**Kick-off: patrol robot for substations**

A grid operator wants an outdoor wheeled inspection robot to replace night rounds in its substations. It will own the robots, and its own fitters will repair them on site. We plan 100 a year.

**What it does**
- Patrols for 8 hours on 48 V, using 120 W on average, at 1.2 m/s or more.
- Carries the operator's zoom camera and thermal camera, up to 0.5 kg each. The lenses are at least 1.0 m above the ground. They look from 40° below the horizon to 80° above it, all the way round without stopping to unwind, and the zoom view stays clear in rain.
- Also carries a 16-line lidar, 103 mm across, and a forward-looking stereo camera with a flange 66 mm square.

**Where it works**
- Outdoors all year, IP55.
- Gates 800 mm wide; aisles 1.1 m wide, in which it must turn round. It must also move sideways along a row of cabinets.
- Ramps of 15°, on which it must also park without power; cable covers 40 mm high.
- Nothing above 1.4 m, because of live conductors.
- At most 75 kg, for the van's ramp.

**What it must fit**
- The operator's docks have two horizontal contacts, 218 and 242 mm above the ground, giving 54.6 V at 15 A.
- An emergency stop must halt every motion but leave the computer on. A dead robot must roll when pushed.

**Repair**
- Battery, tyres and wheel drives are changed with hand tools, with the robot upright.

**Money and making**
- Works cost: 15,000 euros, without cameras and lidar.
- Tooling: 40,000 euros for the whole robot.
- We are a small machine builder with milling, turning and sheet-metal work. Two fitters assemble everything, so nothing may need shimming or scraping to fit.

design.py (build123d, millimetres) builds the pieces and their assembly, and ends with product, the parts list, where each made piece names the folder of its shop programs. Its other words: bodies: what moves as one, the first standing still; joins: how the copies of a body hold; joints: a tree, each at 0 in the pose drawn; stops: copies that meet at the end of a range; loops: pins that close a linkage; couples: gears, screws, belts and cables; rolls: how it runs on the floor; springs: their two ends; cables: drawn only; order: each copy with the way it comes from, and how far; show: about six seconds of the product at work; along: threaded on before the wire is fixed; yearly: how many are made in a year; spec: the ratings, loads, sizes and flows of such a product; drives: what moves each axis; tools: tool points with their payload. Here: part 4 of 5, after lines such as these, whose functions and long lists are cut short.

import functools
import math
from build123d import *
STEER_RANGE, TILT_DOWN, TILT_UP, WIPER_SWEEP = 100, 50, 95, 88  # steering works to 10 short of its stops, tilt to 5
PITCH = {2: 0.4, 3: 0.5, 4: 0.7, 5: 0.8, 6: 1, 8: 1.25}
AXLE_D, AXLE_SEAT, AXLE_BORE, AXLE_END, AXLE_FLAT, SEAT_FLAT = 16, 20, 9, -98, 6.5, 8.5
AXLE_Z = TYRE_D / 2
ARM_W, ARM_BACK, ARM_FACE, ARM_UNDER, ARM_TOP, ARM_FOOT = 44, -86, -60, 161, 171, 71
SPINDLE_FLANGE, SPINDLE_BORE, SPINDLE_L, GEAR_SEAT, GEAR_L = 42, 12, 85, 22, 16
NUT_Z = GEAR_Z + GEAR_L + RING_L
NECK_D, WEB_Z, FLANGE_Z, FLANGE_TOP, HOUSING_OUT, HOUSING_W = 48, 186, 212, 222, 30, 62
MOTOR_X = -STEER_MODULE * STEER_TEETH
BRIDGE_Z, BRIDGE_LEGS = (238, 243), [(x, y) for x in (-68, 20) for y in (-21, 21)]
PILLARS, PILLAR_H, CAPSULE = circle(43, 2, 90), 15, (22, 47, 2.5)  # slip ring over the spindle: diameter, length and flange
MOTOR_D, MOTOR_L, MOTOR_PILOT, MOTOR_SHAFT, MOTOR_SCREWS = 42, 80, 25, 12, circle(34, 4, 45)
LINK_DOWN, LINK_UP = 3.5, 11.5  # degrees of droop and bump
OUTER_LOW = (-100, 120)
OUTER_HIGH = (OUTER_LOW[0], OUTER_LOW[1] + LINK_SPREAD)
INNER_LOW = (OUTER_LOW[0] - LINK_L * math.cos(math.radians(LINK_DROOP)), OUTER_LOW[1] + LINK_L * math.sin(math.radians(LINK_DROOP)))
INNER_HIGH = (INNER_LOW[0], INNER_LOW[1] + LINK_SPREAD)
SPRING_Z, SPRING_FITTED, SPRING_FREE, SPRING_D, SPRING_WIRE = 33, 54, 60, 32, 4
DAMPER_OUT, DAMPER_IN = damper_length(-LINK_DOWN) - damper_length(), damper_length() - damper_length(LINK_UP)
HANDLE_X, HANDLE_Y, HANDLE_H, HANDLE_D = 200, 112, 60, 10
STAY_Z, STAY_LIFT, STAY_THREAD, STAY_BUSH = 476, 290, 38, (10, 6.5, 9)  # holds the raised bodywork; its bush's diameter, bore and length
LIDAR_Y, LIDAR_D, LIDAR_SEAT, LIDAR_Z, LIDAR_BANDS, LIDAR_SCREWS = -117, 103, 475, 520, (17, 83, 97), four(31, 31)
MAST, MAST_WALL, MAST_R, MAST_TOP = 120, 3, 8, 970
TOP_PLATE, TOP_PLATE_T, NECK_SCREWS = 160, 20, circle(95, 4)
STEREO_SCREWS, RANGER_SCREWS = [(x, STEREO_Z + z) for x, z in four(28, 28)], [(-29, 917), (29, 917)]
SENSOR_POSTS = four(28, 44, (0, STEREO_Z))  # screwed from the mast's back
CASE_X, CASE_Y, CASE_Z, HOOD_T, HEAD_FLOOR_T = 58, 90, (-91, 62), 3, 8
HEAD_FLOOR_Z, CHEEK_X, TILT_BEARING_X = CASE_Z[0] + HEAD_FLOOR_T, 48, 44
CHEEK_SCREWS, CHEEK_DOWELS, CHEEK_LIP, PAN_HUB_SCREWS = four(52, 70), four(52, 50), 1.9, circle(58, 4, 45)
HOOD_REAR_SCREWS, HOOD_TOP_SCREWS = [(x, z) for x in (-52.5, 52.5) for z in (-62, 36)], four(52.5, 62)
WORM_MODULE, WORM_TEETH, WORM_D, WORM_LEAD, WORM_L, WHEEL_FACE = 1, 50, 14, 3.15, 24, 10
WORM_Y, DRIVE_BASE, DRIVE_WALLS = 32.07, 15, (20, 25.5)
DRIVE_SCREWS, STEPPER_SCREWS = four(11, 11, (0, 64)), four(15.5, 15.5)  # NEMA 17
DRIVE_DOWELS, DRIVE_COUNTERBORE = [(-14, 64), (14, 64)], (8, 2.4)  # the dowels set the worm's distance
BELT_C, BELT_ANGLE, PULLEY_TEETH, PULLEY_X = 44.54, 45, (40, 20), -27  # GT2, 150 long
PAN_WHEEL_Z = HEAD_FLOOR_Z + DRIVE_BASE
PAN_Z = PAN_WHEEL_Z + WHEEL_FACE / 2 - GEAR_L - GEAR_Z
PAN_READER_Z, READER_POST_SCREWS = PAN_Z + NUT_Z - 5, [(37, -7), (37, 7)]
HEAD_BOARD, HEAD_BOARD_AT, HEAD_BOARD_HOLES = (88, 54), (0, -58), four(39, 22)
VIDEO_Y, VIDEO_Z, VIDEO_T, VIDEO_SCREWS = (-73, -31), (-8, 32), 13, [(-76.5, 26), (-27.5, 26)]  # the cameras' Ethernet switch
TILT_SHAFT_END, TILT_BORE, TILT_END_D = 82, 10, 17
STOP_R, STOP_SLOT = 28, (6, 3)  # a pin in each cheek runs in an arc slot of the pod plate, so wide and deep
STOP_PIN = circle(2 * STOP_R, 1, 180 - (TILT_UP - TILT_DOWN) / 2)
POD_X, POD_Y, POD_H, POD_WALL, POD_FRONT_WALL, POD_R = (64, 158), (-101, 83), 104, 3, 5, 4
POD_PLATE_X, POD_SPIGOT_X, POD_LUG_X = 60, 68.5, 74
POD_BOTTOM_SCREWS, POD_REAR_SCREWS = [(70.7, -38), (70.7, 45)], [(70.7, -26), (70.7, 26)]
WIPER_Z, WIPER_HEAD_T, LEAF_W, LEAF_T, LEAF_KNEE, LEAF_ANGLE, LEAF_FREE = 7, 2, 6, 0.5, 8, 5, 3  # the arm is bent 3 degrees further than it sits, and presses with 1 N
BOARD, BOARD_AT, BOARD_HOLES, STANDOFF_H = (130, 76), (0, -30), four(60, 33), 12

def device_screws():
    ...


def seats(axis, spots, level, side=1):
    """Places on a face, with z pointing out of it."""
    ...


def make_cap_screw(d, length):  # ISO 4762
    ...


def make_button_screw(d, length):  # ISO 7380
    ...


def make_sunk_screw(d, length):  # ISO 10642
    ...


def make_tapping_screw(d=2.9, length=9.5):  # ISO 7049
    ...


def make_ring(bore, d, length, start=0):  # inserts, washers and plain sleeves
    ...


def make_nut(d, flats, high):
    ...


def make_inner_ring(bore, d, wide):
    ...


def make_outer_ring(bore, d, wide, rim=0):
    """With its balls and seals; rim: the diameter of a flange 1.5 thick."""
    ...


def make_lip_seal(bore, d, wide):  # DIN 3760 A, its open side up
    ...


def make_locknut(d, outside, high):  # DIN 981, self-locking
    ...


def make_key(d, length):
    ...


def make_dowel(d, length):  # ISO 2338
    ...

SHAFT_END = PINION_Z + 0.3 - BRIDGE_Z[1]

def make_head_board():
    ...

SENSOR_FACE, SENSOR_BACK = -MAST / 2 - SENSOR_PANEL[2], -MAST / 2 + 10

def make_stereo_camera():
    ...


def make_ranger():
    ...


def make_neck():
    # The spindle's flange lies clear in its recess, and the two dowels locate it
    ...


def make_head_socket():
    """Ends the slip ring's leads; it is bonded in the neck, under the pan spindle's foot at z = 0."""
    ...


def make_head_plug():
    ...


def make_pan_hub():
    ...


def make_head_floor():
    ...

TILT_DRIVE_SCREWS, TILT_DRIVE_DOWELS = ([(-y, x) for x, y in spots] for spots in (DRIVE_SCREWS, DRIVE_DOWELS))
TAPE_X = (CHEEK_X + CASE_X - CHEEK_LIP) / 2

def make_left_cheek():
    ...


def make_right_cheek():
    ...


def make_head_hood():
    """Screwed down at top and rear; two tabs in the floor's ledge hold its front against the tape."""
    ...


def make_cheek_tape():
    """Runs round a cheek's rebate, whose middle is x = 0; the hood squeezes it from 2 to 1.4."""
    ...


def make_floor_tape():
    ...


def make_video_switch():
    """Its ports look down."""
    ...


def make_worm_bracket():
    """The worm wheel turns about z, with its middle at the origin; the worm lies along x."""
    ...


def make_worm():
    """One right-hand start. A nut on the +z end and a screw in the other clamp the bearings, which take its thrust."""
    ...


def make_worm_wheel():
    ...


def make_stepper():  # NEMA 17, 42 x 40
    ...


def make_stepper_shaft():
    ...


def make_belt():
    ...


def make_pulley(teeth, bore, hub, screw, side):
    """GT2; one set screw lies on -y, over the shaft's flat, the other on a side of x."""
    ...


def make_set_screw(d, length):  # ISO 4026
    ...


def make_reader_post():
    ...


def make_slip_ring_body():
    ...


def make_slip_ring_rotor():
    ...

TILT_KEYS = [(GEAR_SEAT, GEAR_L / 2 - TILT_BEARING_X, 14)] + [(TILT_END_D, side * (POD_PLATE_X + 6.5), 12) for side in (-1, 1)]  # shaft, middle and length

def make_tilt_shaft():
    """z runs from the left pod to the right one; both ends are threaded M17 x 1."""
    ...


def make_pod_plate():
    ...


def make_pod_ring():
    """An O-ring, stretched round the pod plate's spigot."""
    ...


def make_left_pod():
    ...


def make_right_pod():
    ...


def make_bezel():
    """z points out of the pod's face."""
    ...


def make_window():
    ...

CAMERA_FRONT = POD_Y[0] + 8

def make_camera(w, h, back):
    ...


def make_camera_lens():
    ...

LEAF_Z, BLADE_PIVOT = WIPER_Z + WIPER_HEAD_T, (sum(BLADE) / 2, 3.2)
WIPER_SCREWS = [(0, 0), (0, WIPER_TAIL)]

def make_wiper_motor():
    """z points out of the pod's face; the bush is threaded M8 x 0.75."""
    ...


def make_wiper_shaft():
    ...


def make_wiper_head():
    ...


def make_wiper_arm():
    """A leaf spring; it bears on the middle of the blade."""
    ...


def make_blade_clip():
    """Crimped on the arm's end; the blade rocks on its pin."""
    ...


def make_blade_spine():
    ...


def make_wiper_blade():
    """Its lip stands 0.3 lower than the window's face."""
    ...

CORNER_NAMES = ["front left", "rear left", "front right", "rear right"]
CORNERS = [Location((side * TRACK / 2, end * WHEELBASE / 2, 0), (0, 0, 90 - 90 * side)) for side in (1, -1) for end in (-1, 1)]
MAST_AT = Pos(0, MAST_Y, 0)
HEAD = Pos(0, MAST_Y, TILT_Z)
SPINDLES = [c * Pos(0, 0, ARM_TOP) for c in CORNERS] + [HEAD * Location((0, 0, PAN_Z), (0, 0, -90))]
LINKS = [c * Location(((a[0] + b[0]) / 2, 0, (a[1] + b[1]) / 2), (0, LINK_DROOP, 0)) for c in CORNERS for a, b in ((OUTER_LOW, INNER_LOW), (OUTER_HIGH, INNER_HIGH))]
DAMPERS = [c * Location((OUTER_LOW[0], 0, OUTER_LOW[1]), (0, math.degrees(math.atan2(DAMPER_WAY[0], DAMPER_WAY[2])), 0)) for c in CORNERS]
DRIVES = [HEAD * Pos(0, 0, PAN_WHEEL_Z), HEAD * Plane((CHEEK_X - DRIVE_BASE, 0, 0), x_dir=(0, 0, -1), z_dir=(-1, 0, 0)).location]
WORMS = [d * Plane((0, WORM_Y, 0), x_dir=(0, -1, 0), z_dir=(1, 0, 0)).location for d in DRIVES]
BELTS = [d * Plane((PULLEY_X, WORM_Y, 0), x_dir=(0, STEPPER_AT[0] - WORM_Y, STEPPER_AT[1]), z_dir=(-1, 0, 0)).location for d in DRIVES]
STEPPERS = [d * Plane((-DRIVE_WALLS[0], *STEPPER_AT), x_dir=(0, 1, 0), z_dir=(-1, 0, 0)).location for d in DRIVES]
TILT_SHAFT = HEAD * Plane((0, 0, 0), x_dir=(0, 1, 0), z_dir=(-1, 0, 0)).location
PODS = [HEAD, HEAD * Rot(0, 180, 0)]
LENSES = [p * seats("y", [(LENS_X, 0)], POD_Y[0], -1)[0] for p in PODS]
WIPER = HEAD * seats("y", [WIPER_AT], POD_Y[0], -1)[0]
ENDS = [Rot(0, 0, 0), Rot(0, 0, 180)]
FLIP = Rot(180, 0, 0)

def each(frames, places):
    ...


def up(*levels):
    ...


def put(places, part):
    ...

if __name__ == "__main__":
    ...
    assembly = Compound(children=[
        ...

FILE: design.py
        *put(each([MAST_AT], seats("y", SENSOR_POSTS, MAST / 2 - MAST_WALL)), make_ring(4, 5, 6, -6)),  # Sensor panel insert
        *put(each([MAST_AT], seats("y", SENSOR_POSTS, MAST / 2)), make_sunk_screw(4, 8)),  # Sensor panel screw
        MAST_AT * make_stereo_camera(),  # Stereo camera-1
        MAST_AT * make_ranger(),  # Ranger-1
        *put(each([MAST_AT], seats("y", STEREO_SCREWS + RANGER_SCREWS, SENSOR_BACK + 2)), make_tapping_screw()),  # Sensor screw

        HEAD * make_neck(),  # Neck-1
        HEAD * Pos(0, 0, PAN_Z) * make_head_socket(),  # Head socket-1
        HEAD * Pos(0, 0, PAN_Z) * make_head_plug(),  # Head plug-1
        *put(each([MAST_AT], seats("z", NECK_SCREWS, MAST_TOP + 10, -1)), make_cap_screw(6, 20)),  # Neck screw
        HEAD * make_pan_hub(),  # Pan hub-1
        *put(each([HEAD], seats("z", PAN_HUB_SCREWS, CASE_Z[0] - 5, -1)), make_cap_screw(4, 12)),  # Pan hub screw
        HEAD * make_head_floor(),  # Head floor-1
        HEAD * make_left_cheek(),  # Left cheek-1
        HEAD * make_right_cheek(),  # Right cheek-1
        *put(each([HEAD], seats("z", CHEEK_SCREWS, CASE_Z[0], -1)), make_button_screw(4, 16)),  # Cheek screw
        *put(each([HEAD], seats("z", CHEEK_DOWELS, CASE_Z[0])), make_dowel(4, 16)),  # Cheek dowel
        *put(each([HEAD], [s for side in (1, -1) for s in seats("x", STOP_PIN, side * (POD_PLATE_X + STOP_SLOT[1] - 0.5), -side)]), make_dowel(5, 12)),  # Stop pin
        *put([HEAD * Pos(x, 0, 0) for x in (TAPE_X, -TAPE_X)], make_cheek_tape()),  # Cheek seal
        *put(each([HEAD], ENDS), make_floor_tape()),  # Floor seal
        HEAD * make_head_hood(),  # Head hood-1
        *put(each([HEAD], seats("z", HOOD_TOP_SCREWS, CASE_Z[1]) + seats("y", HOOD_REAR_SCREWS, CASE_Y)), make_sunk_screw(3, 10)),  # Hood screw
        *put(DRIVES, make_worm_bracket()),  # Worm bracket
        *put(each([HEAD], seats("z", DRIVE_SCREWS, CASE_Z[0] + DRIVE_COUNTERBORE[1], -1) + seats("x", TILT_DRIVE_SCREWS, CASE_X - DRIVE_COUNTERBORE[1])), make_button_screw(4, 16)),  # Bracket screw
        *put(each([HEAD], seats("z", DRIVE_DOWELS, CASE_Z[0]) + seats("x", TILT_DRIVE_DOWELS, CASE_X, -1)), make_dowel(5, 16)),  # Bracket dowel
        *put(WORMS, make_worm()),  # Worm
        *put(each(DRIVES, [Location((0, 0, WHEEL_FACE / 2 - GEAR_L), (0, 0, -90))]), make_worm_wheel()),  # Worm wheel
        *put(each(WORMS, [Pos(0, 0, DRIVE_WALLS[0]), FLIP * Pos(0, 0, DRIVE_WALLS[0])]), make_inner_ring(8, 22, 7)),  # Worm bearing inner ring
        *put(each(WORMS, [Pos(0, 0, DRIVE_WALLS[0]), FLIP * Pos(0, 0, DRIVE_WALLS[0])]), make_outer_ring(8, 22, 7, 25)),  # Worm bearing outer ring
        *put(each(WORMS, up(DRIVE_WALLS[0] + 7)), make_nut(8, 13, 4)),  # Worm nut
        *put(each(WORMS, up(PULLEY_X - 17.5)), make_ring(4.3, 16, 1.5)),  # Worm washer
        *put(each(WORMS, seats("z", [(0, 0)], PULLEY_X - 17.5, -1)), make_button_screw(4, 8)),  # Worm screw
        *put(STEPPERS, make_stepper()),  # Stepper
        *put(each(BELTS, [Pos(BELT_C, 0, PULLEY_X + DRIVE_WALLS[0])]), make_stepper_shaft()),  # Stepper shaft
        *put(each(STEPPERS, seats("z", STEPPER_SCREWS, DRIVE_WALLS[1] - DRIVE_WALLS[0])), make_ring(3.2, 7, 0.5)),  # Stepper washer
        *put(each(STEPPERS, seats("z", STEPPER_SCREWS, DRIVE_WALLS[1] - DRIVE_WALLS[0] + 0.5)), make_button_screw(3, 10)),  # Stepper screw
        *put(BELTS, make_pulley(PULLEY_TEETH[0], 8, 18, 4, -1)),  # Worm pulley
        *put(each(BELTS, [Pos(BELT_C, 0, 0)]), make_pulley(PULLEY_TEETH[1], 5, 16, 3, 1)),  # Motor pulley
        *put(each(BELTS, seats("y", [(0, 3.5)], -7.5, -1) + seats("x", [(0, 3.5)], -8, -1)), make_set_screw(4, 4)),  # Worm pulley screw
        *put(each(BELTS, seats("y", [(BELT_C, 3.5)], -7, -1) + seats("x", [(0, 3.5)], BELT_C + 7.5)), make_set_screw(3, 5)),  # Motor pulley screw
        *put(BELTS, make_belt()),  # Belt
        HEAD * make_reader_post(),  # Reader post-1
        *put(each([HEAD], seats("z", READER_POST_SCREWS, PAN_READER_Z)), make_cap_screw(4, 35)),  # Reader post screw
        SPINDLES[4] * Pos(0, 0, SPINDLE_L) * make_slip_ring_body(),  # Slip ring-1
        SPINDLES[4] * Pos(0, 0, SPINDLE_L) * make_slip_ring_rotor(),  # Slip ring rotor-1
        HEAD * Pos(*HEAD_BOARD_AT, HEAD_FLOOR_Z + STANDOFF_H) * make_head_board(),  # Head board-1
        HEAD * make_video_switch(),  # Video switch-1
        *put(each([HEAD], seats("x", VIDEO_SCREWS, 3 - CHEEK_X)), make_cap_screw(3, 8)),  # Video switch screw
        TILT_SHAFT * make_tilt_shaft(),  # Tilt shaft-1
        *[TILT_SHAFT * Pos(d / 2, 0, z) * make_key(d, length) for d, z, length in TILT_KEYS[:1]],  # Tilt key
        *[TILT_SHAFT * Pos(d / 2, 0, z) * make_key(d, length) for d, z, length in TILT_KEYS[1:]],  # Pod key
        *put(each(PODS, seats("x", [(0, 0)], TILT_BEARING_X)), make_inner_ring(20, 32, 7)),  # Tilt bearing inner ring
        *put(each(PODS, seats("x", [(0, 0)], TILT_BEARING_X)), make_outer_ring(20, 32, 7)),  # Tilt bearing outer ring
        *put(each(PODS, seats("x", [(0, 0)], CASE_X, -1)), make_lip_seal(20, 30, 5)),  # Tilt seal
        *put(PODS, make_pod_plate()),  # Pod plate
        *put(PODS, make_pod_ring()),  # Pod O-ring
        *put(each(PODS, seats("x", [(0, 0)], POD_LUG_X)), make_locknut(17, 28, 5)),  # Pod nut
        HEAD * make_left_pod(),  # Left pod-1
        HEAD * make_right_pod(),  # Right pod-1
        *put(each([HEAD], [s for side in (1, -1) for s in seats("z", [(side * x, y) for x, y in POD_BOTTOM_SCREWS], -POD_H / 2, -1) + seats("y", [(side * x, z) for x, z in POD_REAR_SCREWS], POD_Y[1])]), make_sunk_screw(3, 8)),  # Pod screw
        *put(LENSES, make_bezel()),  # Bezel
        LENSES[0] * make_window(),  # Camera window-1
        LENSES[1] * make_window(),  # Thermal window-1
        PODS[0] * make_camera(52, 48, -10),  # Zoom camera-1
        PODS[1] * make_camera(48, 48, -18),  # Thermal camera-1
        LENSES[0] * Pos(0, 0, POD_Y[0] - CAMERA_FRONT) * make_camera_lens(),  # Zoom lens-1
        LENSES[1] * Pos(0, 0, POD_Y[0] - CAMERA_FRONT) * make_camera_lens(),  # Thermal lens-1
        WIPER * make_wiper_motor(),  # Wiper motor-1
        WIPER * make_wiper_shaft(),  # Wiper shaft-1
        WIPER * make_nut(8, 11, 2.5),  # Wiper nut-1
        WIPER * Pos(0, 0, WIPER_Z) * make_wiper_head(),  # Wiper head-1
        WIPER * make_wiper_arm(),  # Wiper arm-1
        WIPER * make_blade_clip(),  # Blade clip-1
        WIPER * make_blade_spine(),  # Blade spine-1
        WIPER * make_wiper_blade(),  # Wiper blade-1
        WIPER * Pos(*WIPER_SCREWS[0], LEAF_Z + LEAF_T) * make_cap_screw(2, 5),  # Wiper screw-1
        WIPER * Pos(*WIPER_SCREWS[1], LEAF_Z + LEAF_T) * make_cap_screw(2, 3),  # Wiper arm screw-1
    ])


# ================================================================ Product
def n(piece, k=0, count=1):
    """The names of the k-th set of count copies."""
    return [f"{piece}-{k * count + i + 1}" for i in range(count)]


def named(k, *pieces):
    return [name for p in pieces for name in (n(p, k) if isinstance(p, str) else n(p[0], k, p[1]))]


def at(place, *p):
    return [round(v, 3) for v in (place * Pos(*p)).position]


def way(place, *v):
    return [round(a, 4) for a in (Location((0, 0, 0), place.orientation) * Pos(*v)).position.normalized()]


def made(name, material, finish, **more):
    return {name: {"folder": name.lower().replace(" ", "_"), "material": material, "finish": finish, **more}}


def bought(name, material, finish, grams, threads=(), **more):
    return {"bought": name, "material": material, "finish": finish, "grams": grams, **({"threads": list(threads)} if threads else {}), **more}


def thread(d, start, end, pitch=None, male=False):
    return {"male": male, "d": d, "pitch": pitch or PITCH[d], "from": list(start), "to": list(end)}


def along_z(d, z0, z1, pitch=None, male=False, spots=((0, 0),)):
    return [thread(d, (x, y, z0), (x, y, z1), pitch, male) for x, y in spots]


def screws(finish, **names):
    return {name.replace("_", " "): {"bought": size, "finish": finish} for name, size in names.items()}


def bearing(name, size, inner, outer):
    return {f"{name} inner ring": bought(size, "bearing steel", "steel", inner), f"{name} outer ring": bought(size, "bearing steel", "steel", outer)}


ALU, ALU_SHEET, STAINLESS = "aluminium 6061-T6", "aluminium 5052-H32", "stainless steel 303"
NAVY, WHITE, BLACK, DARK = "#1f3150 paint", "#e6e6e6 paint", "#1c1c1e paint", "#2e2f32 paint"
BLACK_ANODISED, DARK_ANODISED = "#1c1c1e anodised", "#2e2f32 anodised"
HUB_MOTOR = "frameless outer-rotor motor 98 x 36, 48 V 250 W, 6 N m, Hall sensors and 1024-line encoder"
BRAKE = "thin twin-disc spring-applied brake 8 N m, 24 V 12 W, held at 12 V, 70 x 24"
SERVO = "brushless servo gear motor 42 mm, 48 V 80 W, planetary 50:1, 10 N m"
DAMPER = f"coil-over damper 150 long, stroke 16, spring 26 N/mm, {SPRING_FREE} free"
ENCODER = "magnetic ring encoder 32, bore 22, absolute 14 bit, 5 V"
STEPPER = "stepper motor NEMA 17, 42 x 40, 1.7 A, 0.42 N m, flatted shaft"
LIDAR_UNIT = "lidar 16 lines, 103 mm, 12 V 8 W"
STOP = "emergency stop button for a 22.3 hole, mushroom 40, twist release, two NC contacts"
KEY_SWITCH = "key switch for a 22.3 hole, off and on, 10 A"
RELEASE_SWITCH = "key switch for a 22.3 hole, drive and push, spring return to drive, one NO and one NC contact, 10 A"
PLUNGER_UNIT = "sealed indexing plunger with rest position, M12 x 1.5, pin 6, stroke 9"
STEER_SLIP_RING = "capsule slip ring 22 mm, 3 ways of 15 A and 9 of 2 A"
WHEEL_CONNECTOR = "sealed keyed motor connector 12 mm, 3 contacts of 15 A and 9 of 2 A"
HEAD_CONNECTOR = "keyed circular connector M16, 19 contacts of 3 A, screened"
WIPER_BLADE = "wiper blade 58 long, pivoted in a clip for a 6 mm arm"
SLIP_RING = "capsule slip ring 12 mm, 18 ways, 2 A, Ethernet"
ZOOM, THERMAL = "network zoom camera 30x, H.265 over Ethernet, 12 V 5 W", "network thermal camera 640 x 512, H.265 over Ethernet, 12 V 3 W"
WIPER_MOTOR = "wiper servo 12 mm, 12 V 2 W, 0.2 N m, sealed bush"

PIECES = {
    **made("Long beam", ALU, DARK), **made("End beam", ALU, DARK), **made("Mast brace", ALU, DARK), **made("Axle carrier", ALU, DARK),
    **made("Base plate", ALU_SHEET, DARK), **made("Battery bay", ALU_SHEET, BLACK), **made("Chin", ALU_SHEET, BLACK),
    **made("Nose plate", "PA12", "#262628 plastic"), **made("Charging strip", "brass C360", "#e8cd82 gold"),
    **made("Hub", ALU, BLACK_ANODISED), **made("Hub cover", ALU, BLACK_ANODISED), **made("Axle", "alloy steel 42CrMo4", "nickel", threads=along_z(AXLE_D, AXLE_END, ARM_BACK, 1.5, True)),
    **made("Wheel arm", ALU, DARK_ANODISED), **made("Axle clamp", ALU, DARK_ANODISED), **made("Spindle", STAINLESS, "stainless steel", threads=along_z(20, NUT_Z, SPINDLE_L, 1, True)),
    **made("Bearing spacer", ALU, "aluminium"), **made("Inner spacer", ALU, "aluminium"), **made("Steering gear", "steel C45", "blackened steel"), **made("Steering pinion", "steel C45", "blackened steel"),
    **made("Steering housing", ALU, DARK_ANODISED), **made("Motor bridge", ALU, "aluminium"), **made("Steering cover", "ASA", "#232325 plastic"),
    **made("Post", ALU, DARK_ANODISED), **made("Link", ALU, DARK_ANODISED), **made("Pivot pin", STAINLESS, "stainless steel"),
    **made("Control board", "FR4", "green"), **made("Head board", "FR4", "green"), **made("Lamp board", "FR4", "white"),
    **made("Lidar leg", ALU_SHEET, "aluminium"), **made("Lidar base", ALU, NAVY),
    **made("Shell", "ABS", NAVY), **made("Wheel well", "ASA", "#1f3150 plastic"), **made("Shell bracket", ALU_SHEET, "aluminium"), **made("Lamp lens", "PC", "#a5f3f7 plastic"), **made("Service panel", ALU_SHEET, BLACK),
    **made("Deck", "ABS", WHITE), **made("Deck cleat", "PA12", "white plastic"), **made("Lidar tray", "PA12", NAVY), **made("Light guide", "acrylic", "#7fe6f0 plastic"),
    **made("Mast", ALU, WHITE), **made("Mast foot", ALU, WHITE), **made("Top plate", ALU, WHITE), **made("Mast cleat", ALU, "aluminium"), **made("Sensor panel", "PA12", "#303032 paint"),
    **made("Stay block", "PA12", "white plastic"), **made("Stay bush", STAINLESS, "stainless steel"), **made("Ranger window", "acrylic", "#060608 plastic"),
    **made("Neck", ALU, "aluminium"), **made("Pan hub", ALU, "aluminium"), **made("Head floor", ALU, WHITE), **made("Left cheek", ALU, WHITE), **made("Right cheek", ALU, WHITE),
    **made("Head hood", ALU_SHEET, WHITE), **made("Worm bracket", ALU, "aluminium"), **made("Reader post", ALU, "aluminium"),
    **made("Worm", "alloy steel 42CrMo4", "blackened steel", threads=along_z(8, DRIVE_WALLS[0] + 7, DRIVE_WALLS[0] + 13, male=True)), **made("Worm wheel", "phosphor bronze", "bronze"),
    **made("Tilt shaft", STAINLESS, "stainless steel", threads=[t for side in (1, -1) for t in along_z(TILT_END_D, side * POD_LUG_X, side * TILT_SHAFT_END, 1, True)]),
    **made("Pod plate", ALU, NAVY), **made("Left pod", ALU, WHITE), **made("Right pod", ALU, WHITE), **made("Bezel", ALU, BLACK_ANODISED),
    **made("Wiper head", "stainless steel 304", "stainless steel"), **made("Wiper arm", "stainless spring steel 301", "stainless steel", flexible=True),
    **made("Panel frame", ALU_SHEET, "aluminium"), **made("Battery pad", "foam", "black foam"), **made("Lidar seal", "foam", "black foam"), **made("Panel gasket", "foam", "black foam"), **made("Sensor gasket", "foam", "black foam"),

    "Battery": bought("sealed lithium battery pack 48 V 25 Ah, 90 A peak, IP67, with protection board, thermistor, 100 A fuse, switch input and CAN charge gauge", "lithium cells in an aluminium case", "#2b4f8c plastic", 9000),
    "Battery socket": bought("blind-mating battery socket 100 A, with 4 signal contacts", "PA6", "black plastic", 50),
    "Reserve battery": bought("reserve battery 24 V 0.7 Ah, with charger, protection board, thermistor and 3 A fuse", "lithium cells in a plastic case", "#2b4f8c plastic", 190),
    "Fuse block": bought("covered fuse block 58 V DC with minus bar: fuses 80 A, 4 x 25 A, 20 A and 10 A", "plastic", "black plastic", 260),
    "Strip lug": bought("crimp ring lug M4, 4 mm2, upright barrel", "copper", "tin", 2), "Strip washer": bought("conical spring washer DIN 6796, 4.3 x 9 x 1", "spring steel", "zinc steel", 0.4),
    "Terminal potting": bought("polyurethane potting compound", "resin", "black plastic", 2), "Deck seal": bought("bead of polyurethane adhesive sealant", "rubber", "#1f3150 rubber", 10),
    "Drain valve": bought("duckbill drain valve for a 10 mm hole", "rubber EPDM", "black rubber", 1),
    "Handle": bought("bow handle 10 x 224, 60 high, M6", "aluminium 6061-T6", "black anodised", 66, along_z(6, 0, -12, spots=((0, -HANDLE_Y), (0, HANDLE_Y)))),
    "Shell washer": bought("heavy washer DIN 7349, 5.3 x 15 x 2", "stainless steel 304", "black stainless steel", 2.4),
    "Stay plunger": bought(PLUNGER_UNIT, "stainless steel 303", "stainless steel", 34, along_z(12, 0, -STAY_THREAD, 1.5, True)), "Stay plunger pin": bought(PLUNGER_UNIT, "stainless steel and PA6", "black plastic", 18),
    "Stay nut": bought("thin nut ISO 8675, M12 x 1.5", "stainless steel 304", "stainless steel", 8, along_z(12, 0, 6, 1.5)),
    "Cheek seal": bought("self-adhesive foam tape 8 x 2, 450 long", "foam", "black foam", 1), "Floor seal": bought("self-adhesive foam tape 5 x 2, 112 long", "foam", "black foam", 0.2),
    "End seal": bought("self-adhesive foam strip 5.5 x 4, 660 long", "foam", "black foam", 2), "Side seal": bought("self-adhesive foam strip 5.5 x 4, 258 long", "foam", "black foam", 1),
    "Well seal": bought("self-adhesive foam strip 9 x 10, 450 long", "foam", "black foam", 4), "Mast seal": bought("self-adhesive foam tape 20 x 2, 475 long", "foam", "#e6e6e6 foam", 2),
    "Axle cable seal": bought("cable sealing bush 7 x 9.5 x 10", "rubber EPDM", "black rubber", 0.4),
    "Wheel socket": bought(WHEEL_CONNECTOR, "rubber TPU, brass contacts", "black rubber", 3), "Wheel plug": bought(WHEEL_CONNECTOR, "rubber TPU, brass contacts", "black rubber", 4),
    "Steering slip ring": bought(STEER_SLIP_RING, "plastic", "black plastic", 34), "Steering slip ring rotor": bought(STEER_SLIP_RING, "plastic", "black plastic", 6),
    "Head socket": bought(HEAD_CONNECTOR, "zinc", "nickel", 14, along_z(16, -11, -18, 0.75, True)), "Head plug": bought(HEAD_CONNECTOR, "zinc", "nickel", 30, along_z(16, -11, -18, 0.75)),
    "Tyre": bought("solid block-tread tyre 154 x 80", "rubber", "black rubber", 700),
    "Hub stator": bought(HUB_MOTOR, "laminated silicon steel", "steel", 800), "Hub windings": bought(HUB_MOTOR, "copper, potted", "copper", 260),
    "Magnet ring": bought(HUB_MOTOR, "steel ring with neodymium magnets", "nickel", 380),
    "Brake body": bought(BRAKE, "mild steel S235", "zinc steel", 340), "Brake disc": bought(BRAKE, "aluminium disc with linings", "black linings", 24),
    **bearing("Hub bearing", "sealed ball bearing 6904, 20 x 37 x 9, C3 clearance for a tight seat", 12, 24), **bearing("Cap bearing", "sealed ball bearing 6901, 12 x 24 x 6, C3 clearance for a tight seat", 4, 8),
    **bearing("Spindle bearing", "angular-contact ball bearing 71805, 25 x 37 x 7, matched for light preload", 8, 13), **bearing("Tilt bearing", "BEARING 6804", 7, 11),
    **bearing("Worm bearing", "flanged ball bearing F608, 8 x 22 x 7", 4, 9),
    "Hub seal": bought("lip seal 20 x 35 x 7, NBR", "rubber NBR", "black rubber", 8), "Spindle seal": bought("lip seal 28 x 40 x 5, NBR", "rubber NBR", "black rubber", 8),
    "Tilt seal": bought("lip seal 20 x 30 x 5, NBR", "rubber NBR", "black rubber", 4), "Hub O-ring": {"bought": "ORING 95x1.5"}, "Pod O-ring": bought("O-ring 165 x 1.5, NBR", "rubber NBR", "black rubber", 1.1),
    "Snap ring": bought("snap ring for bores SB 37, 1.5 thick", "spring steel", "black steel", 2.8, flexible=True),
    "Axle nut": bought("cap nut DIN 917 M16 x 1.5", "stainless steel 304", "black stainless steel", 52, along_z(AXLE_D, 0, 14, 1.5)),
    "Spindle nut": bought("self-locking bearing nut KM4, M20 x 1", "steel C45", "black steel", 19, along_z(20, 0, 6, 1)),
    "Pod nut": bought("self-locking bearing nut KM3, M17 x 1", "steel C45", "black steel", 13, along_z(17, 0, 5, 1)),
    "Key": bought("parallel key DIN 6885 A, 6 x 6 x 22", "steel C45", "steel", 5.8), "Tilt key": bought("parallel key DIN 6885 A, 6 x 6 x 14", "steel C45", "steel", 3.6),
    "Pod key": bought("low parallel key DIN 6885-3 A, 5 x 3 x 12", "steel C45", "steel", 1.3),
    "Encoder ring": bought(ENCODER, "stainless steel", "steel", 32), "Encoder reader": bought(ENCODER, "potted electronics", "black plastic", 5),
    "Steering motor": bought(SERVO, "steel and aluminium", "black paint", 560, along_z(3, 0, 7, spots=MOTOR_SCREWS)),
    "Steering shaft": bought(SERVO, "steel C45", "steel", 46, along_z(4, SHAFT_END, SHAFT_END + 10)),
    **dict.fromkeys(("Pinion washer", "Worm washer"), bought("shaft end washer 4.3 x 16 x 1.5", "stainless steel 304", "steel", 2)),
    "Grommet": bought("sealing grommet for a 10 mm hole, cable 7", "rubber EPDM", "black rubber", 1), "Small grommet": bought("sealing grommet for a 10 mm hole, cable 6", "rubber EPDM", "black rubber", 1),
    "Plate grommet": bought("sealing grommet for a 16 mm hole, two cables 5", "rubber EPDM", "black rubber", 2),
    "Link bush": bought("flanged plain bush 8 x 10 x 10, flange 15, plastic", "filled pa6 with solid lubricant", "dark grey plastic", 0.55),
    "Damper body": bought(DAMPER, "aluminium", "black paint", 85), "Damper rod": bought(DAMPER, "steel and aluminium", "steel", 60), "Damper spring": bought(DAMPER, "spring steel", "silver paint", 56),
    "Motor driver": bought("two-channel brushless servo driver 48 V, 2 x 20 A, CAN, brake output with its own 24 V supply and a release input", "aluminium", "black paint", 280),
    "Computer": bought("fanless industrial computer 12 V 35 W, RS-232, Ethernet", "aluminium", "dark grey paint", 1100),
    "Converter": bought("DC converter 48 V to 24 V or 12 V, 150 W, fused", "aluminium", "aluminium", 170),
    "Inertial unit": bought("inertial measurement unit 5 V", "aluminium", "orange paint", 55),
    "Contactor": bought("DC contactor 48 V 100 A, coil 24 V", "plastic", "black plastic", 190),
    "Safety relay": bought("two-channel safety relay 24 V, three contacts of 6 A", "plastic", "yellow plastic", 150),
    "Network switch": bought("Ethernet switch 5 ports, passive PoE, 12 V 3 W", "aluminium", "dark grey paint", 150),
    "Radio": bought("wireless router with inner aerials, 12 V 5 W", "plastic", "grey plastic", 140),
    "Charging diode": bought("ideal-diode charging module 100 V 30 A, two separate inputs, each with a 20 A fuse and a sense output", "plastic", "black plastic", 70),
    "Video switch": bought("Ethernet switch 3 ports, passive PoE, 12 V 1 W", "aluminium", "dark grey paint", 35),
    "Pillar": bought("brass board pillar, M3 stud 6 long, 15 high", "brass C360", "brass", 3.1, along_z(3, 0, -6, male=True) + along_z(3, PILLAR_H, PILLAR_H - 7)),
    "Standoff": bought("brass board pillar, M3 stud 6 long, 12 high", "brass C360", "brass", 2.5, along_z(3, 0, -6, male=True) + along_z(3, STANDOFF_H, STANDOFF_H - 7)),
    "Lidar foot": bought(LIDAR_UNIT, "aluminium", "aluminium", 330, along_z(4, 0, 9, spots=LIDAR_SCREWS)), "Lidar window": bought(LIDAR_UNIT, "PC", "#10162a plastic", 390),
    "Lidar cap": bought(LIDAR_UNIT, "aluminium", "aluminium", 110),
    "Stop button": bought(STOP, "PA6", "yellow plastic", 14, along_z(22, 0, -13, 1.5, True)), "Stop button head": bought(STOP, "PA6", "red plastic", 14), "Stop button contacts": bought(STOP, "PA6", "grey plastic", 28),
    "Main switch": bought(KEY_SWITCH, "PA6", "black plastic", 36, along_z(22, 0, -13, 1.5, True)), "Main switch contacts": bought(KEY_SWITCH, "PA6", "grey plastic", 20),
    "Charge socket": bought("sealed charging socket 20 mm, 60 V 20 A", "zinc", "nickel", 30, along_z(20, 0, -13, 1, True)),
    "Release switch": bought(RELEASE_SWITCH, "PA6", "black plastic", 36, along_z(22, 0, -13, 1.5, True)), "Release switch contacts": bought(RELEASE_SWITCH, "PA6", "grey plastic", 24),
    "Button nut": bought("fixing ring M22 x 1.5", "PA6", "grey plastic", 3, along_z(22, 0, 6, 1.5)), "Socket nut": bought("panel nut M20 x 1", "brass", "nickel", 4, along_z(20, 0, 3, 1)),
    **{f"{unit} gasket": bought(f"rubber sealing washer {size} x 1", "rubber NBR", "black rubber", 0.3) for unit, size in (("Button", "22 x 29.5"), ("Socket", "20 x 25"), ("Stay", "12 x 17"))},
    "LED strip": bought("sealed LED light bar 24 V 3 W, cyan", "PC", "white plastic", 20),
    "Sonar": bought("sealed twin ultrasonic range sensor 5 V, oval face 54 x 27", "ABS", "#f6f6f6 plastic", 25),
    "Stereo camera": bought("stereo camera with two microphones, 12 V 3 W", "aluminium", "#17181c plastic", 110),
    "Ranger": bought("infrared range sensor and fill light, 12 V 2 W", "PC", "#060608 plastic", 25),
    "Stereo window": bought("optical window 20 x 1.5", "glass", "clear", 1.2), "Microphone membrane": bought("self-adhesive waterproof acoustic vent, 11 across", "polyurethane film", "#17181c plastic", 0.03),
    "Stepper": bought(STEPPER, "laminated steel", "black paint", 276, along_z(3, 0, -4.5, spots=STEPPER_SCREWS)), "Stepper shaft": bought(STEPPER, STAINLESS, "steel", 4),
    "Worm pulley": bought("timing pulley GT2, 40 teeth, 6 mm belt, bore 8", "aluminium", "aluminium", 14.7, [thread(4, (0, -9, 3.5), (0, -4, 3.5)), thread(4, (-9, 0, 3.5), (-4, 0, 3.5))]),
    "Motor pulley": bought("timing pulley GT2, 20 teeth, 6 mm belt, bore 5", "aluminium", "aluminium", 6, [thread(3, (0, -8, 3.5), (0, -2.5, 3.5)), thread(3, (8, 0, 3.5), (2.5, 0, 3.5))]),
    "Belt": bought("timing belt GT2, 6 wide, endless, 150 long", "rubber", "black rubber", 1.2, flexible=True),
    "Slip ring": bought(SLIP_RING, "plastic", "black plastic", 10), "Slip ring rotor": bought(SLIP_RING, "plastic", "black plastic", 3),
    "Camera window": bought("optical window 58 x 3", "glass", "clear", 20),
    "Thermal window": bought("germanium window 58 x 3", "glass", "clear", 42),
    "Zoom camera": bought(ZOOM, "aluminium", "#141416 plastic", 290), "Zoom lens": bought(ZOOM, "glass", "#243a78 plastic", 10),
    "Thermal camera": bought(THERMAL, "aluminium", "#141416 plastic", 210), "Thermal lens": bought(THERMAL, "glass", "#243a78 plastic", 16),

    "Wiper motor": bought(WIPER_MOTOR, "steel", "steel", 16, along_z(8, -POD_FRONT_WALL, 3.5, 0.75, True)),
    "Wiper shaft": bought(WIPER_MOTOR, STAINLESS, "steel", 2, along_z(2, LEAF_Z - 0.2, WIPER_Z - 4)),
    "Wiper nut": bought("panel nut M8 x 0.75", "stainless steel 304", "stainless steel", 1, along_z(8, 0, 2.5, 0.75)),
    "Blade clip": bought(WIPER_BLADE, "stainless steel 304", "stainless steel", 1), "Blade spine": bought(WIPER_BLADE, "stainless steel 304", "stainless steel", 2), "Wiper blade": bought(WIPER_BLADE, "rubber EPDM", "grey rubber", 0.3),
    # Every metal thread that has no locknut is set with medium thread locker, but for the strips' terminals and the battery bay's screws.
    **screws("black zinc steel", Hub_screw="ISO7380 M3x12", Clamp_screw="ISO4762 M5x20", Spindle_screw="ISO7380 M4x16", Post_screw="ISO4762 M6x16", Bay_screw="ISO4762 M6x50", Shell_screw="ISO4762 M5x12"),
    **screws("stainless steel", Chin_screw="ISO4762 M5x35", Nose_screw="ISO7380 M4x6", Strip_screw="ISO4762 M4x8", Reader_screw="ISO4762 M3x10", Bridge_screw="ISO4762 M4x30", Motor_screw="ISO10642 M3x10",
             Pinion_screw="ISO7380 M4x10", Cover_screw="ISO4762 M4x12", Post_dowel="ISO2338 5x16", Pin_clip="DIN6799 6", Plate_screw="ISO4762 M4x8", Standoff_screw="ISO4762 M3x6", Lidar_screw="ISO4762 M4x55",
             Lamp_screw="TAPPING 2.9x9.5", Sensor_screw="TAPPING 2.9x9.5", Panel_screw="ISO7380 M4x12", Panel_screw_nut="CLINCH M4", Deck_screw="ISO7380 M4x8", Foot_screw="ISO4762 M8x25",
             Cleat_bolt="ISO4762 M5x50", Cleat_screw="ISO7380 M5x12", Neck_screw="ISO4762 M6x20", Pan_hub_screw="ISO4762 M4x12", Cheek_screw="ISO7380 M4x16", Hood_screw="ISO10642 M3x10",
             Bracket_screw="ISO7380 M4x16", Worm_nut="ISO4035 M8", Stepper_screw="ISO7380 M3x10", Reader_post_screw="ISO4762 M4x35", Pod_screw="ISO10642 M3x8",
             Wiper_screw="ISO4762 M2x5", Bay_nut="CLINCH M6", Chin_nut="CLINCH M5", Shell_nut="CLINCH M5", Spindle_dowel="ISO2338 5x16", Sensor_panel_screw="ISO10642 M4x8",
             Worm_screw="ISO7380 M4x8", Stepper_washer="ISO7089 M3", Worm_pulley_screw="ISO4026 M4x4", Motor_pulley_screw="ISO4026 M3x5", Handle_screw="ISO4762 M6x12", Pillar_screw="ISO4762 M3x8",
             Bridge_dowel="ISO2338 5x16", Bracket_dowel="ISO2338 5x16", Cheek_dowel="ISO2338 4x16", Stop_pin="ISO2338 5x12", Video_switch_screw="ISO4762 M3x8", Wiper_arm_screw="ISO4762 M2x3"),
    **screws("brass", Nose_insert="INSERT M4x6", Deck_insert="INSERT M4x6", Sensor_panel_insert="INSERT M4x6"),
}

UP, DOWN, LEFT, RIGHT, FRONT, REAR = [0, 0, 1], [0, 0, -1], [1, 0, 0], [-1, 0, 0], [0, -1, 0], [0, 1, 0]
BODIES, JOINTS, JOINS, LOOPS, STOPS, COUPLES, SPRINGS, AXES = {"frame": ["Base plate-1"]}, [], [], [], [], [], [], []


def step(copies, source=None, travel=None, **more):
    return {"put": [copies] if isinstance(copies, str) else copies, **({"from": source, "travel": travel} if source else {}), **more}


def group(name, *steps):
    return {"group": name, "steps": list(steps)}


def rings(name, k):
    return named(k, f"{name} inner ring", f"{name} outer ring")


def join(kind, *pairs):
    JOINS.extend([a, b, kind] for a, b in pairs)


def hinge(name, on, moves, where, axis, **more):
    JOINTS.append({"name": name, "type": "hinge", "on": on, "moves": moves, "at": where, "axis": axis, **more})


def spindle_steps(k, housing):
    """Bearings, spacers, snap ring, seal and spindle go into their housing from below, then dowels and key into the spindle."""
    i = k + 1
    join("press", (f"Spindle seal-{i}", housing), *((ring, housing) for ring in n("Spindle bearing outer ring", k, 2)), *((p, f"Spindle-{i}") for p in named(k, ("Spindle bearing inner ring", 2), ("Spindle dowel", 2))))
    join("snap", (f"Snap ring-{i}", housing))
    return [step(rings("Spindle bearing", 2 * k + 1), DOWN, 70), step(named(k, "Bearing spacer", "Inner spacer"), DOWN, 60), step(rings("Spindle bearing", 2 * k), DOWN, 40), step(f"Snap ring-{i}", DOWN, 30),
            step(f"Spindle seal-{i}", DOWN, 30), step(f"Spindle-{i}", DOWN, 100), step(n("Spindle dowel", k, 2), DOWN, 15), step(f"Key-{i}", way(SPINDLES[k], 1, 0, 0), 20)]


def corner(k):
    """Bodies, joints and steps of one wheel station."""
    c, name, i = CORNERS[k], CORNER_NAMES[k], k + 1
    out, inward, pivot, head = way(c, 1, 0, 0), way(c, -1, 0, 0), way(c, 0, -1, 0), way(c, 0, -1, 0)
    pins, clips, bushes = n("Pivot pin", k, 4), n("Pin clip", k, 4), n("Link bush", k, 8)
    lower, upper = n("Link", k, 2)
    BODIES.update({
        f"{name} lower link": [lower, *bushes[:4]], f"{name} upper link": [upper, *bushes[4:]],
        f"{name} damper": named(k, "Damper body", "Damper spring"), f"{name} damper rod": n("Damper rod", k),
        f"{name} upright": named(k, "Steering housing", "Post", ("Post screw", 4), ("Post dowel", 2), "Spindle seal", ("Spindle bearing outer ring", 2), "Bearing spacer", "Motor bridge", ("Bridge screw", 4), "Steering motor",
                                 ("Motor screw", 4), "Encoder reader", ("Reader screw", 2), "Steering cover", ("Cover screw", 4), "Grommet", "Small grommet",
                                 "Snap ring", ("Bridge dowel", 2), ("Pillar", 2), "Steering slip ring", ("Pillar screw", 2)) + pins[:2] + clips[:2],
        f"{name} pinion": named(k, "Steering shaft", "Steering pinion", "Pinion washer", "Pinion screw"),
        f"{name} fork": named(k, "Wheel arm", "Spindle", ("Spindle screw", 4), ("Spindle bearing inner ring", 2), "Key", "Steering gear", "Encoder ring", "Spindle nut", "Axle", "Axle nut", "Axle clamp", ("Clamp screw", 4),
                              "Hub stator", "Hub windings", "Brake body", "Hub bearing inner ring", "Cap bearing inner ring", ("Spindle dowel", 2), "Axle cable seal",
                              "Inner spacer", "Wheel socket", "Wheel plug", "Steering slip ring rotor"),
        f"{name} wheel": named(k, "Hub", "Tyre", "Hub cover", ("Hub screw", 6), "Magnet ring", ("Brake disc", 2), "Hub bearing outer ring", "Cap bearing outer ring", "Hub seal", "Hub O-ring"),
    })
    spot = lambda p: at(c, p[0], 0, p[1])
    hinge(f"{name} suspension", "frame", f"{name} lower link", spot(INNER_LOW), pivot, range=[-LINK_DOWN, LINK_UP])
    hinge(f"{name} lower eye", f"{name} lower link", f"{name} upright", spot(OUTER_LOW), pivot)
    hinge(f"{name} upper link", "frame", f"{name} upper link", spot(INNER_HIGH), pivot)
    hinge(f"{name} damper eye", "frame", f"{name} damper", spot(INNER_HIGH), pivot)
    JOINTS.append({"name": f"{name} damper stroke", "type": "slide", "on": f"{name} damper", "moves": f"{name} damper rod", "at": spot(OUTER_LOW), "axis": way(DAMPERS[k], 0, 0, 1), "range": [-DAMPER_OUT, DAMPER_IN]})
    hinge(f"{name} steering", f"{name} upright", f"{name} fork", at(c, 0, 0, FLANGE_Z), UP, range=[-STEER_RANGE, STEER_RANGE])
    hinge(f"{name} pinion", f"{name} upright", f"{name} pinion", at(c, MOTOR_X, 0, BRIDGE_Z[1]), UP)
    hinge(f"{name} wheel", f"{name} fork", f"{name} wheel", at(c, 0, 0, AXLE_Z), LEFT)
    LOOPS.extend([{"between": [f"{name} upper link", f"{name} upright"], "at": spot(OUTER_HIGH), "axis": pivot}, {"between": [f"{name} damper rod", f"{name} upright"], "at": spot(OUTER_LOW), "axis": pivot}])
    STOPS.extend({"joint": f"{name} suspension", "at": end, "between": named(k, "Damper rod", "Damper body")} for end in (-LINK_DOWN, LINK_UP))
    STOPS.extend({"joint": f"{name} steering", "at": end, "between": named(k, "Wheel arm", "Steering housing")} for end in (-STEER_RANGE, STEER_RANGE))
    SPRINGS.append({"copy": f"Damper spring-{i}", "from": [f"{name} damper rod", at(DAMPERS[k], 0, 0, SPRING_Z)], "to": [f"{name} damper", at(DAMPERS[k], 0, 0, SPRING_Z + SPRING_FITTED)]})
    COUPLES.append({"follows": f"{name} pinion", "drive": f"{name} steering", "ratio": -1, "between": named(k, "Steering pinion", "Steering gear")})
    AXES.extend([{"joint": f"{name} steering", "by": named(k, "Steering motor", "Steering shaft"), "rated": 10, "peak": 25, "speed": 120},
                 {"joint": f"{name} wheel", "by": named(k, "Hub stator", "Magnet ring"), "rated": 6, "peak": 16, "speed": 1120, "brake": True}])
    join("glue", named(k, "Magnet ring", "Hub"), named(k, "Hub stator", "Axle"), named(k, "Brake body", "Axle"), named(k, "Steering slip ring rotor", "Spindle"))
    join("press", *(named(k, p, "Axle") for p in ("Hub bearing inner ring", "Cap bearing inner ring", "Axle cable seal")), named(k, "Hub bearing outer ring", "Hub cover"), named(k, "Hub seal", "Hub cover"),
         named(k, "Cap bearing outer ring", "Hub"), *((bush, (lower, upper)[j // 4]) for j, bush in enumerate(bushes)), *((dowel, f"Steering housing-{i}") for dowel in named(k, ("Post dowel", 2), ("Bridge dowel", 2))),
         named(k, "Tyre", "Hub"), named(k, "Wheel socket", "Spindle"), named(k, "Wheel plug", "Wheel socket"))
    bushed = lambda link, some, tag: group(f"{name} {tag}", step(link), step(some[:2], way(c, 0, -1, 0), 12), step(some[2:], way(c, 0, 1, 0), 12))
    along_link = way(LINKS[2 * k], 1, 0, 0)
    return [
        group(f"{name} hub", step(f"Hub-{i}"), step(f"Magnet ring-{i}", inward, 60), step(f"Tyre-{i}", out, 100)),
        group(f"{name} hub cover", step(f"Hub cover-{i}"), step(rings("Hub bearing", k), out, 25), step(f"Hub seal-{i}", inward, 15), step(f"Hub O-ring-{i}", out, 10)),
        group(f"{name} hub motor", step(f"Axle-{i}"), step(f"Axle cable seal-{i}", inward, 60), step(named(k, "Hub stator", "Hub windings"), out, 90), step(named(k, "Brake body", ("Brake disc", 2)), out, 40), step(rings("Cap bearing", k), out, 10),
              step(f"@{name} hub cover", inward, 80), step(f"@{name} hub", out, 100), step(n("Hub screw", k, 6), inward, 20)),
        group(f"{name} servo", step(f"Motor bridge-{i}"), step(named(k, "Steering motor", "Steering shaft"), UP, 30), step(n("Motor screw", k, 4), DOWN, 30), step(f"Steering pinion-{i}", DOWN, 30),
              step(f"Pinion washer-{i}", DOWN, 10), step(f"Pinion screw-{i}", DOWN, 15)),
        group(f"{name} cover", step(f"Steering cover-{i}"), step(named(k, "Grommet", "Small grommet"), inward, 10)),
        group(f"{name} corner", step(f"Steering housing-{i}"), *spindle_steps(k, f"Steering housing-{i}"), step(f"Steering gear-{i}", UP, 45), step(f"Encoder ring-{i}", UP, 30), step(f"Spindle nut-{i}", UP, 15),
              step(n("Bridge dowel", k, 2), UP, 15), step(f"@{name} servo", UP, 50), step(n("Bridge screw", k, 4), UP, 125), step(f"Encoder reader-{i}", UP, 20), step(n("Reader screw", k, 2), UP, 15),
              step(n("Pillar", k, 2), UP, 10), step(named(k, "Steering slip ring", "Steering slip ring rotor"), UP, 20), step(n("Pillar screw", k, 2), UP, 12), step(f"Wheel socket-{i}", DOWN, 40),
              step(f"Wheel arm-{i}", DOWN, 20), step(n("Spindle screw", k, 4), DOWN, 20), step(f"Wheel plug-{i}", DOWN, 30), step(f"@{name} hub motor", DOWN, 100), step(f"Axle clamp-{i}", DOWN, 20), step(n("Clamp screw", k, 4), DOWN, 30),
              step(f"Axle nut-{i}", inward, 20), step(n("Post dowel", k, 2), inward, 15), step(f"Post-{i}", inward, 15), step(n("Post screw", k, 4), inward, 40),
              step(f"@{name} cover", UP, 110), step(n("Cover screw", k, 4), UP, 15)),
        bushed(lower, bushes[:4], "lower wishbone"), bushed(upper, bushes[4:], "upper wishbone"),
        step(f"@{name} lower wishbone", along_link, 40), step(pins[2], head, 90), step(clips[2], way(c, -1, 0, 0), 12),
        step(named(k, "Damper body", "Damper rod", "Damper spring"), way(DAMPERS[k], 0, 0, -1), 40),
        step(f"@{name} upper wishbone", along_link, 40), step(pins[3], head, 90), step(clips[3], way(c, -1, 0, 0), 12),
        step(f"@{name} corner", out, 150), step(pins[:2], head, 90), step(clips[:2], way(c, -1, 0, 0), 12),
    ]


def worm_drive(k, name):
    """Stepper, belt and worm of the pan or the tilt axis; both ride in the head's case."""
    d, i = DRIVES[k], k + 1
    nut_end, belt_end = way(d, 1, 0, 0), way(d, -1, 0, 0)
    large, small = n("Worm pulley screw", k, 2), n("Motor pulley screw", k, 2)
    BODIES[f"{name} worm"] = named(k, "Worm", ("Worm bearing inner ring", 2), "Worm nut", "Worm pulley", "Worm washer", "Worm screw") + large
    BODIES[f"{name} motor"] = named(k, "Stepper shaft", "Motor pulley") + small
    BODIES["head"] += named(k, "Worm bracket", ("Bracket screw", 4), ("Bracket dowel", 2), ("Worm bearing outer ring", 2), "Stepper", ("Stepper washer", 4), ("Stepper screw", 4), "Belt")
    hinge(f"{name} worm", "head", f"{name} worm", at(WORMS[k], 0, 0, 0), nut_end)
    hinge(f"{name} motor", "head", f"{name} motor", at(STEPPERS[k], 0, 0, 0), nut_end)
    COUPLES.extend([{"follows": f"{name} worm", "drive": name, "ratio": (-WORM_TEETH, WORM_TEETH)[k], "between": named(k, "Worm", "Worm wheel")},
                    {"follows": f"{name} motor", "drive": f"{name} worm", "between": named(k, "Motor pulley", "Worm pulley"), "belt": f"Belt-{i}"}])
    AXES.append({"joint": name, "by": named(k, "Stepper", "Stepper shaft"), "rated": 4, "peak": 8, "speed": (60, 40)[k]})
    join("press", *((ring, f"Worm bracket-{i}") for ring in n("Worm bearing outer ring", k, 2)), *((ring, f"Worm-{i}") for ring in n("Worm bearing inner ring", k, 2)))
    return group(f"{name} drive", step(f"Worm bracket-{i}"), step(f"Worm-{i}", nut_end, 80), step(rings("Worm bearing", 2 * k), nut_end, 20), step(rings("Worm bearing", 2 * k + 1), belt_end, 30),
                 step(f"Worm nut-{i}", nut_end, 10), step(named(k, "Stepper", "Stepper shaft"), nut_end, 75), step(n("Stepper washer", k, 4), belt_end, 10), step(n("Stepper screw", k, 4), belt_end, 15),
                 step(named(k, "Worm pulley", "Motor pulley"), belt_end, 20), step(f"Worm washer-{i}", belt_end, 10), step(f"Worm screw-{i}", belt_end, 12),
                 step([large[0], small[0]], way(BELTS[k], 0, -1, 0), 8), step(large[1], way(BELTS[k], -1, 0, 0), 8), step(small[1], way(BELTS[k], 1, 0, 0), 8),
                 step(f"Belt-{i}", in_place="wound"))  # it is endless: it goes on with the motor's pulley, and the motor is slid to tighten it


def head():
    standoffs, fixings = n("Standoff", 0, 16), n("Standoff screw", 0, 16)
    BODIES["head"] = (named(0, "Head floor", "Pan hub", ("Pan hub screw", 4), "Left cheek", "Right cheek", ("Cheek screw", 4), ("Cheek dowel", 4), "Head hood", ("Hood screw", 8), "Reader post", ("Reader post screw", 2),
                            "Slip ring rotor", "Head board", ("Tilt bearing outer ring", 2), ("Tilt seal", 2), ("Stop pin", 2), ("Cheek seal", 2), ("Floor seal", 2), "Video switch", ("Video switch screw", 2))
                      + named(4, "Spindle seal", "Snap ring", ("Spindle bearing outer ring", 2), "Bearing spacer") + n("Encoder reader", 2, 2) + n("Reader screw", 2, 4) + standoffs[4:8] + fixings[4:8])
    BODIES["pods"] = named(0, "Tilt shaft", ("Tilt bearing inner ring", 2), ("Pod plate", 2), ("Pod nut", 2), "Left pod", "Right pod", ("Pod screw", 8), ("Bezel", 2), "Camera window", "Thermal window", "Zoom camera", "Zoom lens",
                           "Thermal camera", "Thermal lens", "Wiper motor", "Wiper nut", "Tilt key", ("Pod key", 2), ("Pod O-ring", 2)) + ["Worm wheel-2", "Encoder ring-6"] + standoffs[8:] + fixings[8:]
    BODIES["wiper"] = named(0, "Wiper shaft", "Wiper head", "Wiper arm", "Blade clip", "Wiper screw", "Wiper arm screw")
    BODIES["blade"] = named(0, "Blade spine", "Wiper blade")
    hinge("pan", "frame", "head", at(HEAD, 0, 0, PAN_WHEEL_Z), UP)
    hinge("tilt", "head", "pods", at(HEAD, 0, 0, 0), RIGHT, range=[-TILT_DOWN, TILT_UP])
    hinge("wiper", "pods", "wiper", at(WIPER, 0, 0, 0), REAR, range=[0, WIPER_SWEEP])
    hinge("blade", "wiper", "blade", at(WIPER, 0, *BLADE_PIVOT), way(WIPER, 1, 0, 0), slack=True, range=[-1, 1])
    STOPS.extend({"joint": "tilt", "at": end, "between": named(0, "Pod plate", "Stop pin")} for end in (-TILT_DOWN, TILT_UP))
    AXES.append({"joint": "wiper", "by": named(0, "Wiper motor", "Wiper shaft"), "rated": 0.2, "peak": 0.3, "speed": 180})
    join("glue", ("Slip ring-1", "Spindle-5"), ("Head socket-1", "Neck-1"), ("Bezel-1", "Left pod-1"), ("Bezel-2", "Right pod-1"), ("Camera window-1", "Bezel-1"), ("Thermal window-1", "Bezel-2"),
         ("Cheek seal-1", "Left cheek-1"), ("Cheek seal-2", "Right cheek-1"), *((seal, "Head floor-1") for seal in n("Floor seal", 0, 2)))
    join("glue", ("Zoom lens-1", "Zoom camera-1"))  # the lens comes fixed in the bought camera
    join("press", *((dowel, "Head floor-1") for dowel in named(0, ("Cheek dowel", 4), ("Bracket dowel", 2))), *((dowel, "Left cheek-1") for dowel in n("Bracket dowel", 1, 2)))
    join("crimp", ("Blade clip-1", "Wiper arm-1"))
    # The screwed faces of cheeks, floor, neck, top plate and steering covers, and the heads of all outside screws, get a film of non-setting sealant, which is not drawn
    slope = math.tan(math.radians(LEAF_ANGLE))
    steps = [worm_drive(0, "pan"), worm_drive(1, "tilt"), group("wiper arm", step("Wiper arm-1"), step(named(0, "Blade clip", "Blade spine", "Wiper blade"), way(WIPER, 0, 1, -slope), 10))]
    pods = []
    for k, (side, out, inward) in enumerate((("Left", LEFT, RIGHT), ("Right", RIGHT, LEFT))):
        i, camera, window = k + 1, named(0, *(("Zoom camera", "Zoom lens"), ("Thermal camera", "Thermal lens"))[k]), ("Camera window-1", "Thermal window-1")[k]
        join("press", *((f"{piece}-{i}", f"{side} cheek-1") for piece in ("Tilt bearing outer ring", "Tilt seal", "Stop pin")), (f"Tilt bearing inner ring-{i}", "Tilt shaft-1"))
        reader = [step(["Encoder reader-6", "Video switch-1"], LEFT, 15), step(n("Reader screw", 5, 2) + n("Video switch screw", 0, 2), LEFT, 15)]
        wiper = [step(named(0, "Wiper motor", "Wiper shaft"), path=[[0, 16, 0], [-30, 0, 0]]), step("Wiper nut-1", FRONT, 12), step("Wiper head-1", FRONT, 10), step("@wiper arm", FRONT, 10),
                 step(named(0, "Wiper screw", "Wiper arm screw"), FRONT, 10)]
        steps += [group(f"{side} side", step(f"{side} cheek-1"), step(rings("Tilt bearing", k), inward, 15), step(f"Tilt seal-{i}", out, 10), step(f"Stop pin-{i}", out, 12), *reader * k),
                  group(f"{side} tub", step(f"{side} pod-1"), step(f"Bezel-{i}", FRONT, 15), step(window, FRONT, 10), *wiper * (1 - k))]
        fixed = n("Pod screw", k, 4)
        pods += [step(f"Pod key-{i}", REAR, 15), step(f"Pod plate-{i}", out, 30), step(f"Pod nut-{i}", out, 15), step(f"Pod O-ring-{i}", out, 15), step(n("Standoff", 2 + k, 4), out, 10), step(camera, out, 20),
                 step(n("Standoff screw", 2 + k, 4), out, 10), step(f"@{side} tub", out, 100), step(fixed[:2], DOWN, 12), step(fixed[2:], REAR, 12)]
    join("glue", ("Encoder ring-6", "Tilt shaft-1"))
    return steps + [
        group("tilt", step("Tilt shaft-1"), step("Tilt key-1", REAR, 15), step("Worm wheel-2", LEFT, 70), step("Encoder ring-6", RIGHT, 60), step("@Left side", LEFT, 50), step("@tilt drive", FRONT, 60),
              step(n("Bracket dowel", 1, 2), LEFT, 20), step(n("Bracket screw", 1, 4), LEFT, 20), step("@Right side", RIGHT, 50)),
        group("neck", step("Neck-1"), step("Head socket-1", UP, 20)),
        group("head", step("Pan hub-1"), step("Head floor-1", UP, 20), step(n("Pan hub screw", 0, 4), DOWN, 40), *spindle_steps(4, "Pan hub-1"), step("Worm wheel-1", UP, 45), step("Encoder ring-5", UP, 30), step("Spindle nut-5", UP, 15),
              step(named(0, "Slip ring", "Slip ring rotor"), UP, 30), step("@pan drive", REAR, 60), step(named(0, ("Bracket dowel", 2), ("Cheek dowel", 4)), DOWN, 20), step(n("Bracket screw", 0, 4), DOWN, 20),
              step("Reader post-1", UP, 30), step(n("Reader post screw", 0, 2), UP, 40),
              step("Encoder reader-5", UP, 20), step(n("Reader screw", 4, 2), UP, 15), step(standoffs[4:8], UP, 10), step("Head board-1", UP, 30), step(fixings[4:8], UP, 10),
              step("@tilt", UP, 100), step(n("Cheek screw", 0, 4), DOWN, 20), step("Floor seal-1", REAR, 10), step("Floor seal-2", FRONT, 10), step(n("Cheek seal", 0, 2), UP, 150),
              step("Head hood-1", UP, 160), step(n("Hood screw", 0, 4), UP, 12), step(n("Hood screw", 1, 4), REAR, 12),
              step("@neck", DOWN, 45), step(n("Spindle screw", 4, 4), DOWN, 30), *pods, step("Top plate-1", DOWN, 20), step(n("Neck screw", 0, 4), DOWN, 35), step(n("Mast cleat", 0, 2), DOWN, 10), step(n("Cleat bolt", 0, 4), DOWN, 55),
              step("Head plug-1", DOWN, 10)),  # the mast's leads are laid with the mast, and reach 100 out of its top
    ]


def frame():
    beams, ends, braces, carriers = n("Long beam", 0, 2), n("End beam", 0, 2), n("Mast brace", 0, 2), n("Axle carrier", 0, 2)
    join("weld", *((beam, other) for beam in beams for other in ends + braces + carriers), *(("Base plate-1", other) for other in beams + ends + carriers), ("Mast-1", "Mast foot-1"))  # TIG fillets, stitched along the beams
    join("press", *((p, "Base plate-1") for p in named(0, ("Bay nut", 4), "Plate grommet", ("Drain valve", 2))))
    return [step(beams[0]), step(beams[1], UP, 30), step(ends, UP, 30), step(carriers, DOWN, 30), step(braces, UP, 30), step("Base plate-1", UP, 20), step(n("Bay nut", 0, 4), UP, 10),
            step(named(0, "Plate grommet", ("Drain valve", 2)), UP, 20), step(n("Handle", 0, 2), DOWN, 10), step(n("Handle screw", 0, 4), UP, 15)]


def electrics():
    units = n("Motor driver", 0, 4) + n("Converter", 0, 2) + named(0, "Computer", "Inertial unit", "Contactor", "Safety relay", "Network switch", "Radio", "Charging diode", "Fuse block", "Reserve battery", "Battery socket")
    fixed, count = n("Plate screw", 0, len(device_screws()) + 4), len(device_screws())
    join("press", *((insert, "Nose plate-1") for insert in n("Nose insert", 0, 4)), *((nut, f"Chin-{k + 1}") for k in (0, 1) for nut in n("Chin nut", k, 3)), ("Stay bush-1", "Mast-1"))
    join("glue", ("Battery pad-1", "Battery-1"), *((seal, "Base plate-1") for seal in named(0, ("End seal", 2), ("Side seal", 2), ("Well seal", 4))), ("Lidar seal-1", "Lidar base-1"), ("Mast seal-1", "Mast-1"),
         *((p, "Nose plate-1") for p in named(0, ("Charging strip", 2), ("Terminal potting", 2))))
    return [
        group("nose", step("Nose plate-1"), step(n("Nose insert", 0, 4), REAR, 10), step(n("Charging strip", 0, 2), FRONT, 15), step(n("Strip lug", 0, 2), REAR, 12), step(n("Strip washer", 0, 2), REAR, 12),
              step(n("Strip screw", 0, 2), REAR, 20), step(n("Terminal potting", 0, 2), in_place="poured")),
        group("front chin", step("Chin-1"), step(n("Chin nut", 0, 3), DOWN, 6), step("@nose", FRONT, 15), step(n("Nose screw", 0, 4), REAR, 10)),
        group("rear chin", step("Chin-2"), step(n("Chin nut", 1, 3), DOWN, 6)),
        step("@front chin", DOWN, 20), step("@rear chin", DOWN, 20), step(n("Chin screw", 0, 6), UP, 40),
        step(units, UP, 20), step(fixed[:count], UP, 10), step(n("Standoff", 0, 4), UP, 10), step("Control board-1", UP, 20), step(n("Standoff screw", 0, 4), UP, 10),
        group("lidar", step("Lidar base-1"), step("Lidar seal-1", UP, 45), step(named(0, "Lidar foot", "Lidar window", "Lidar cap"), UP, 20), step(n("Lidar leg", 0, 2), DOWN, 10), step(n("Lidar screw", 0, 4), DOWN, 60)),
        step("@lidar", UP, 60), step(fixed[count:], UP, 10),
        group("mast", step("Mast foot-1"), step("Mast-1", UP, 10), step("Stay bush-1", REAR, 12), step("Mast seal-1", in_place="wound")), step("@mast", UP, 20), step(n("Foot screw", 0, 4), UP, 30),
        step("End seal-1", FRONT, 100), step("End seal-2", REAR, 100), step("Side seal-1", LEFT, 10), step("Side seal-2", RIGHT, 10), step(n("Well seal", 0, 4), UP, 10),
    ]
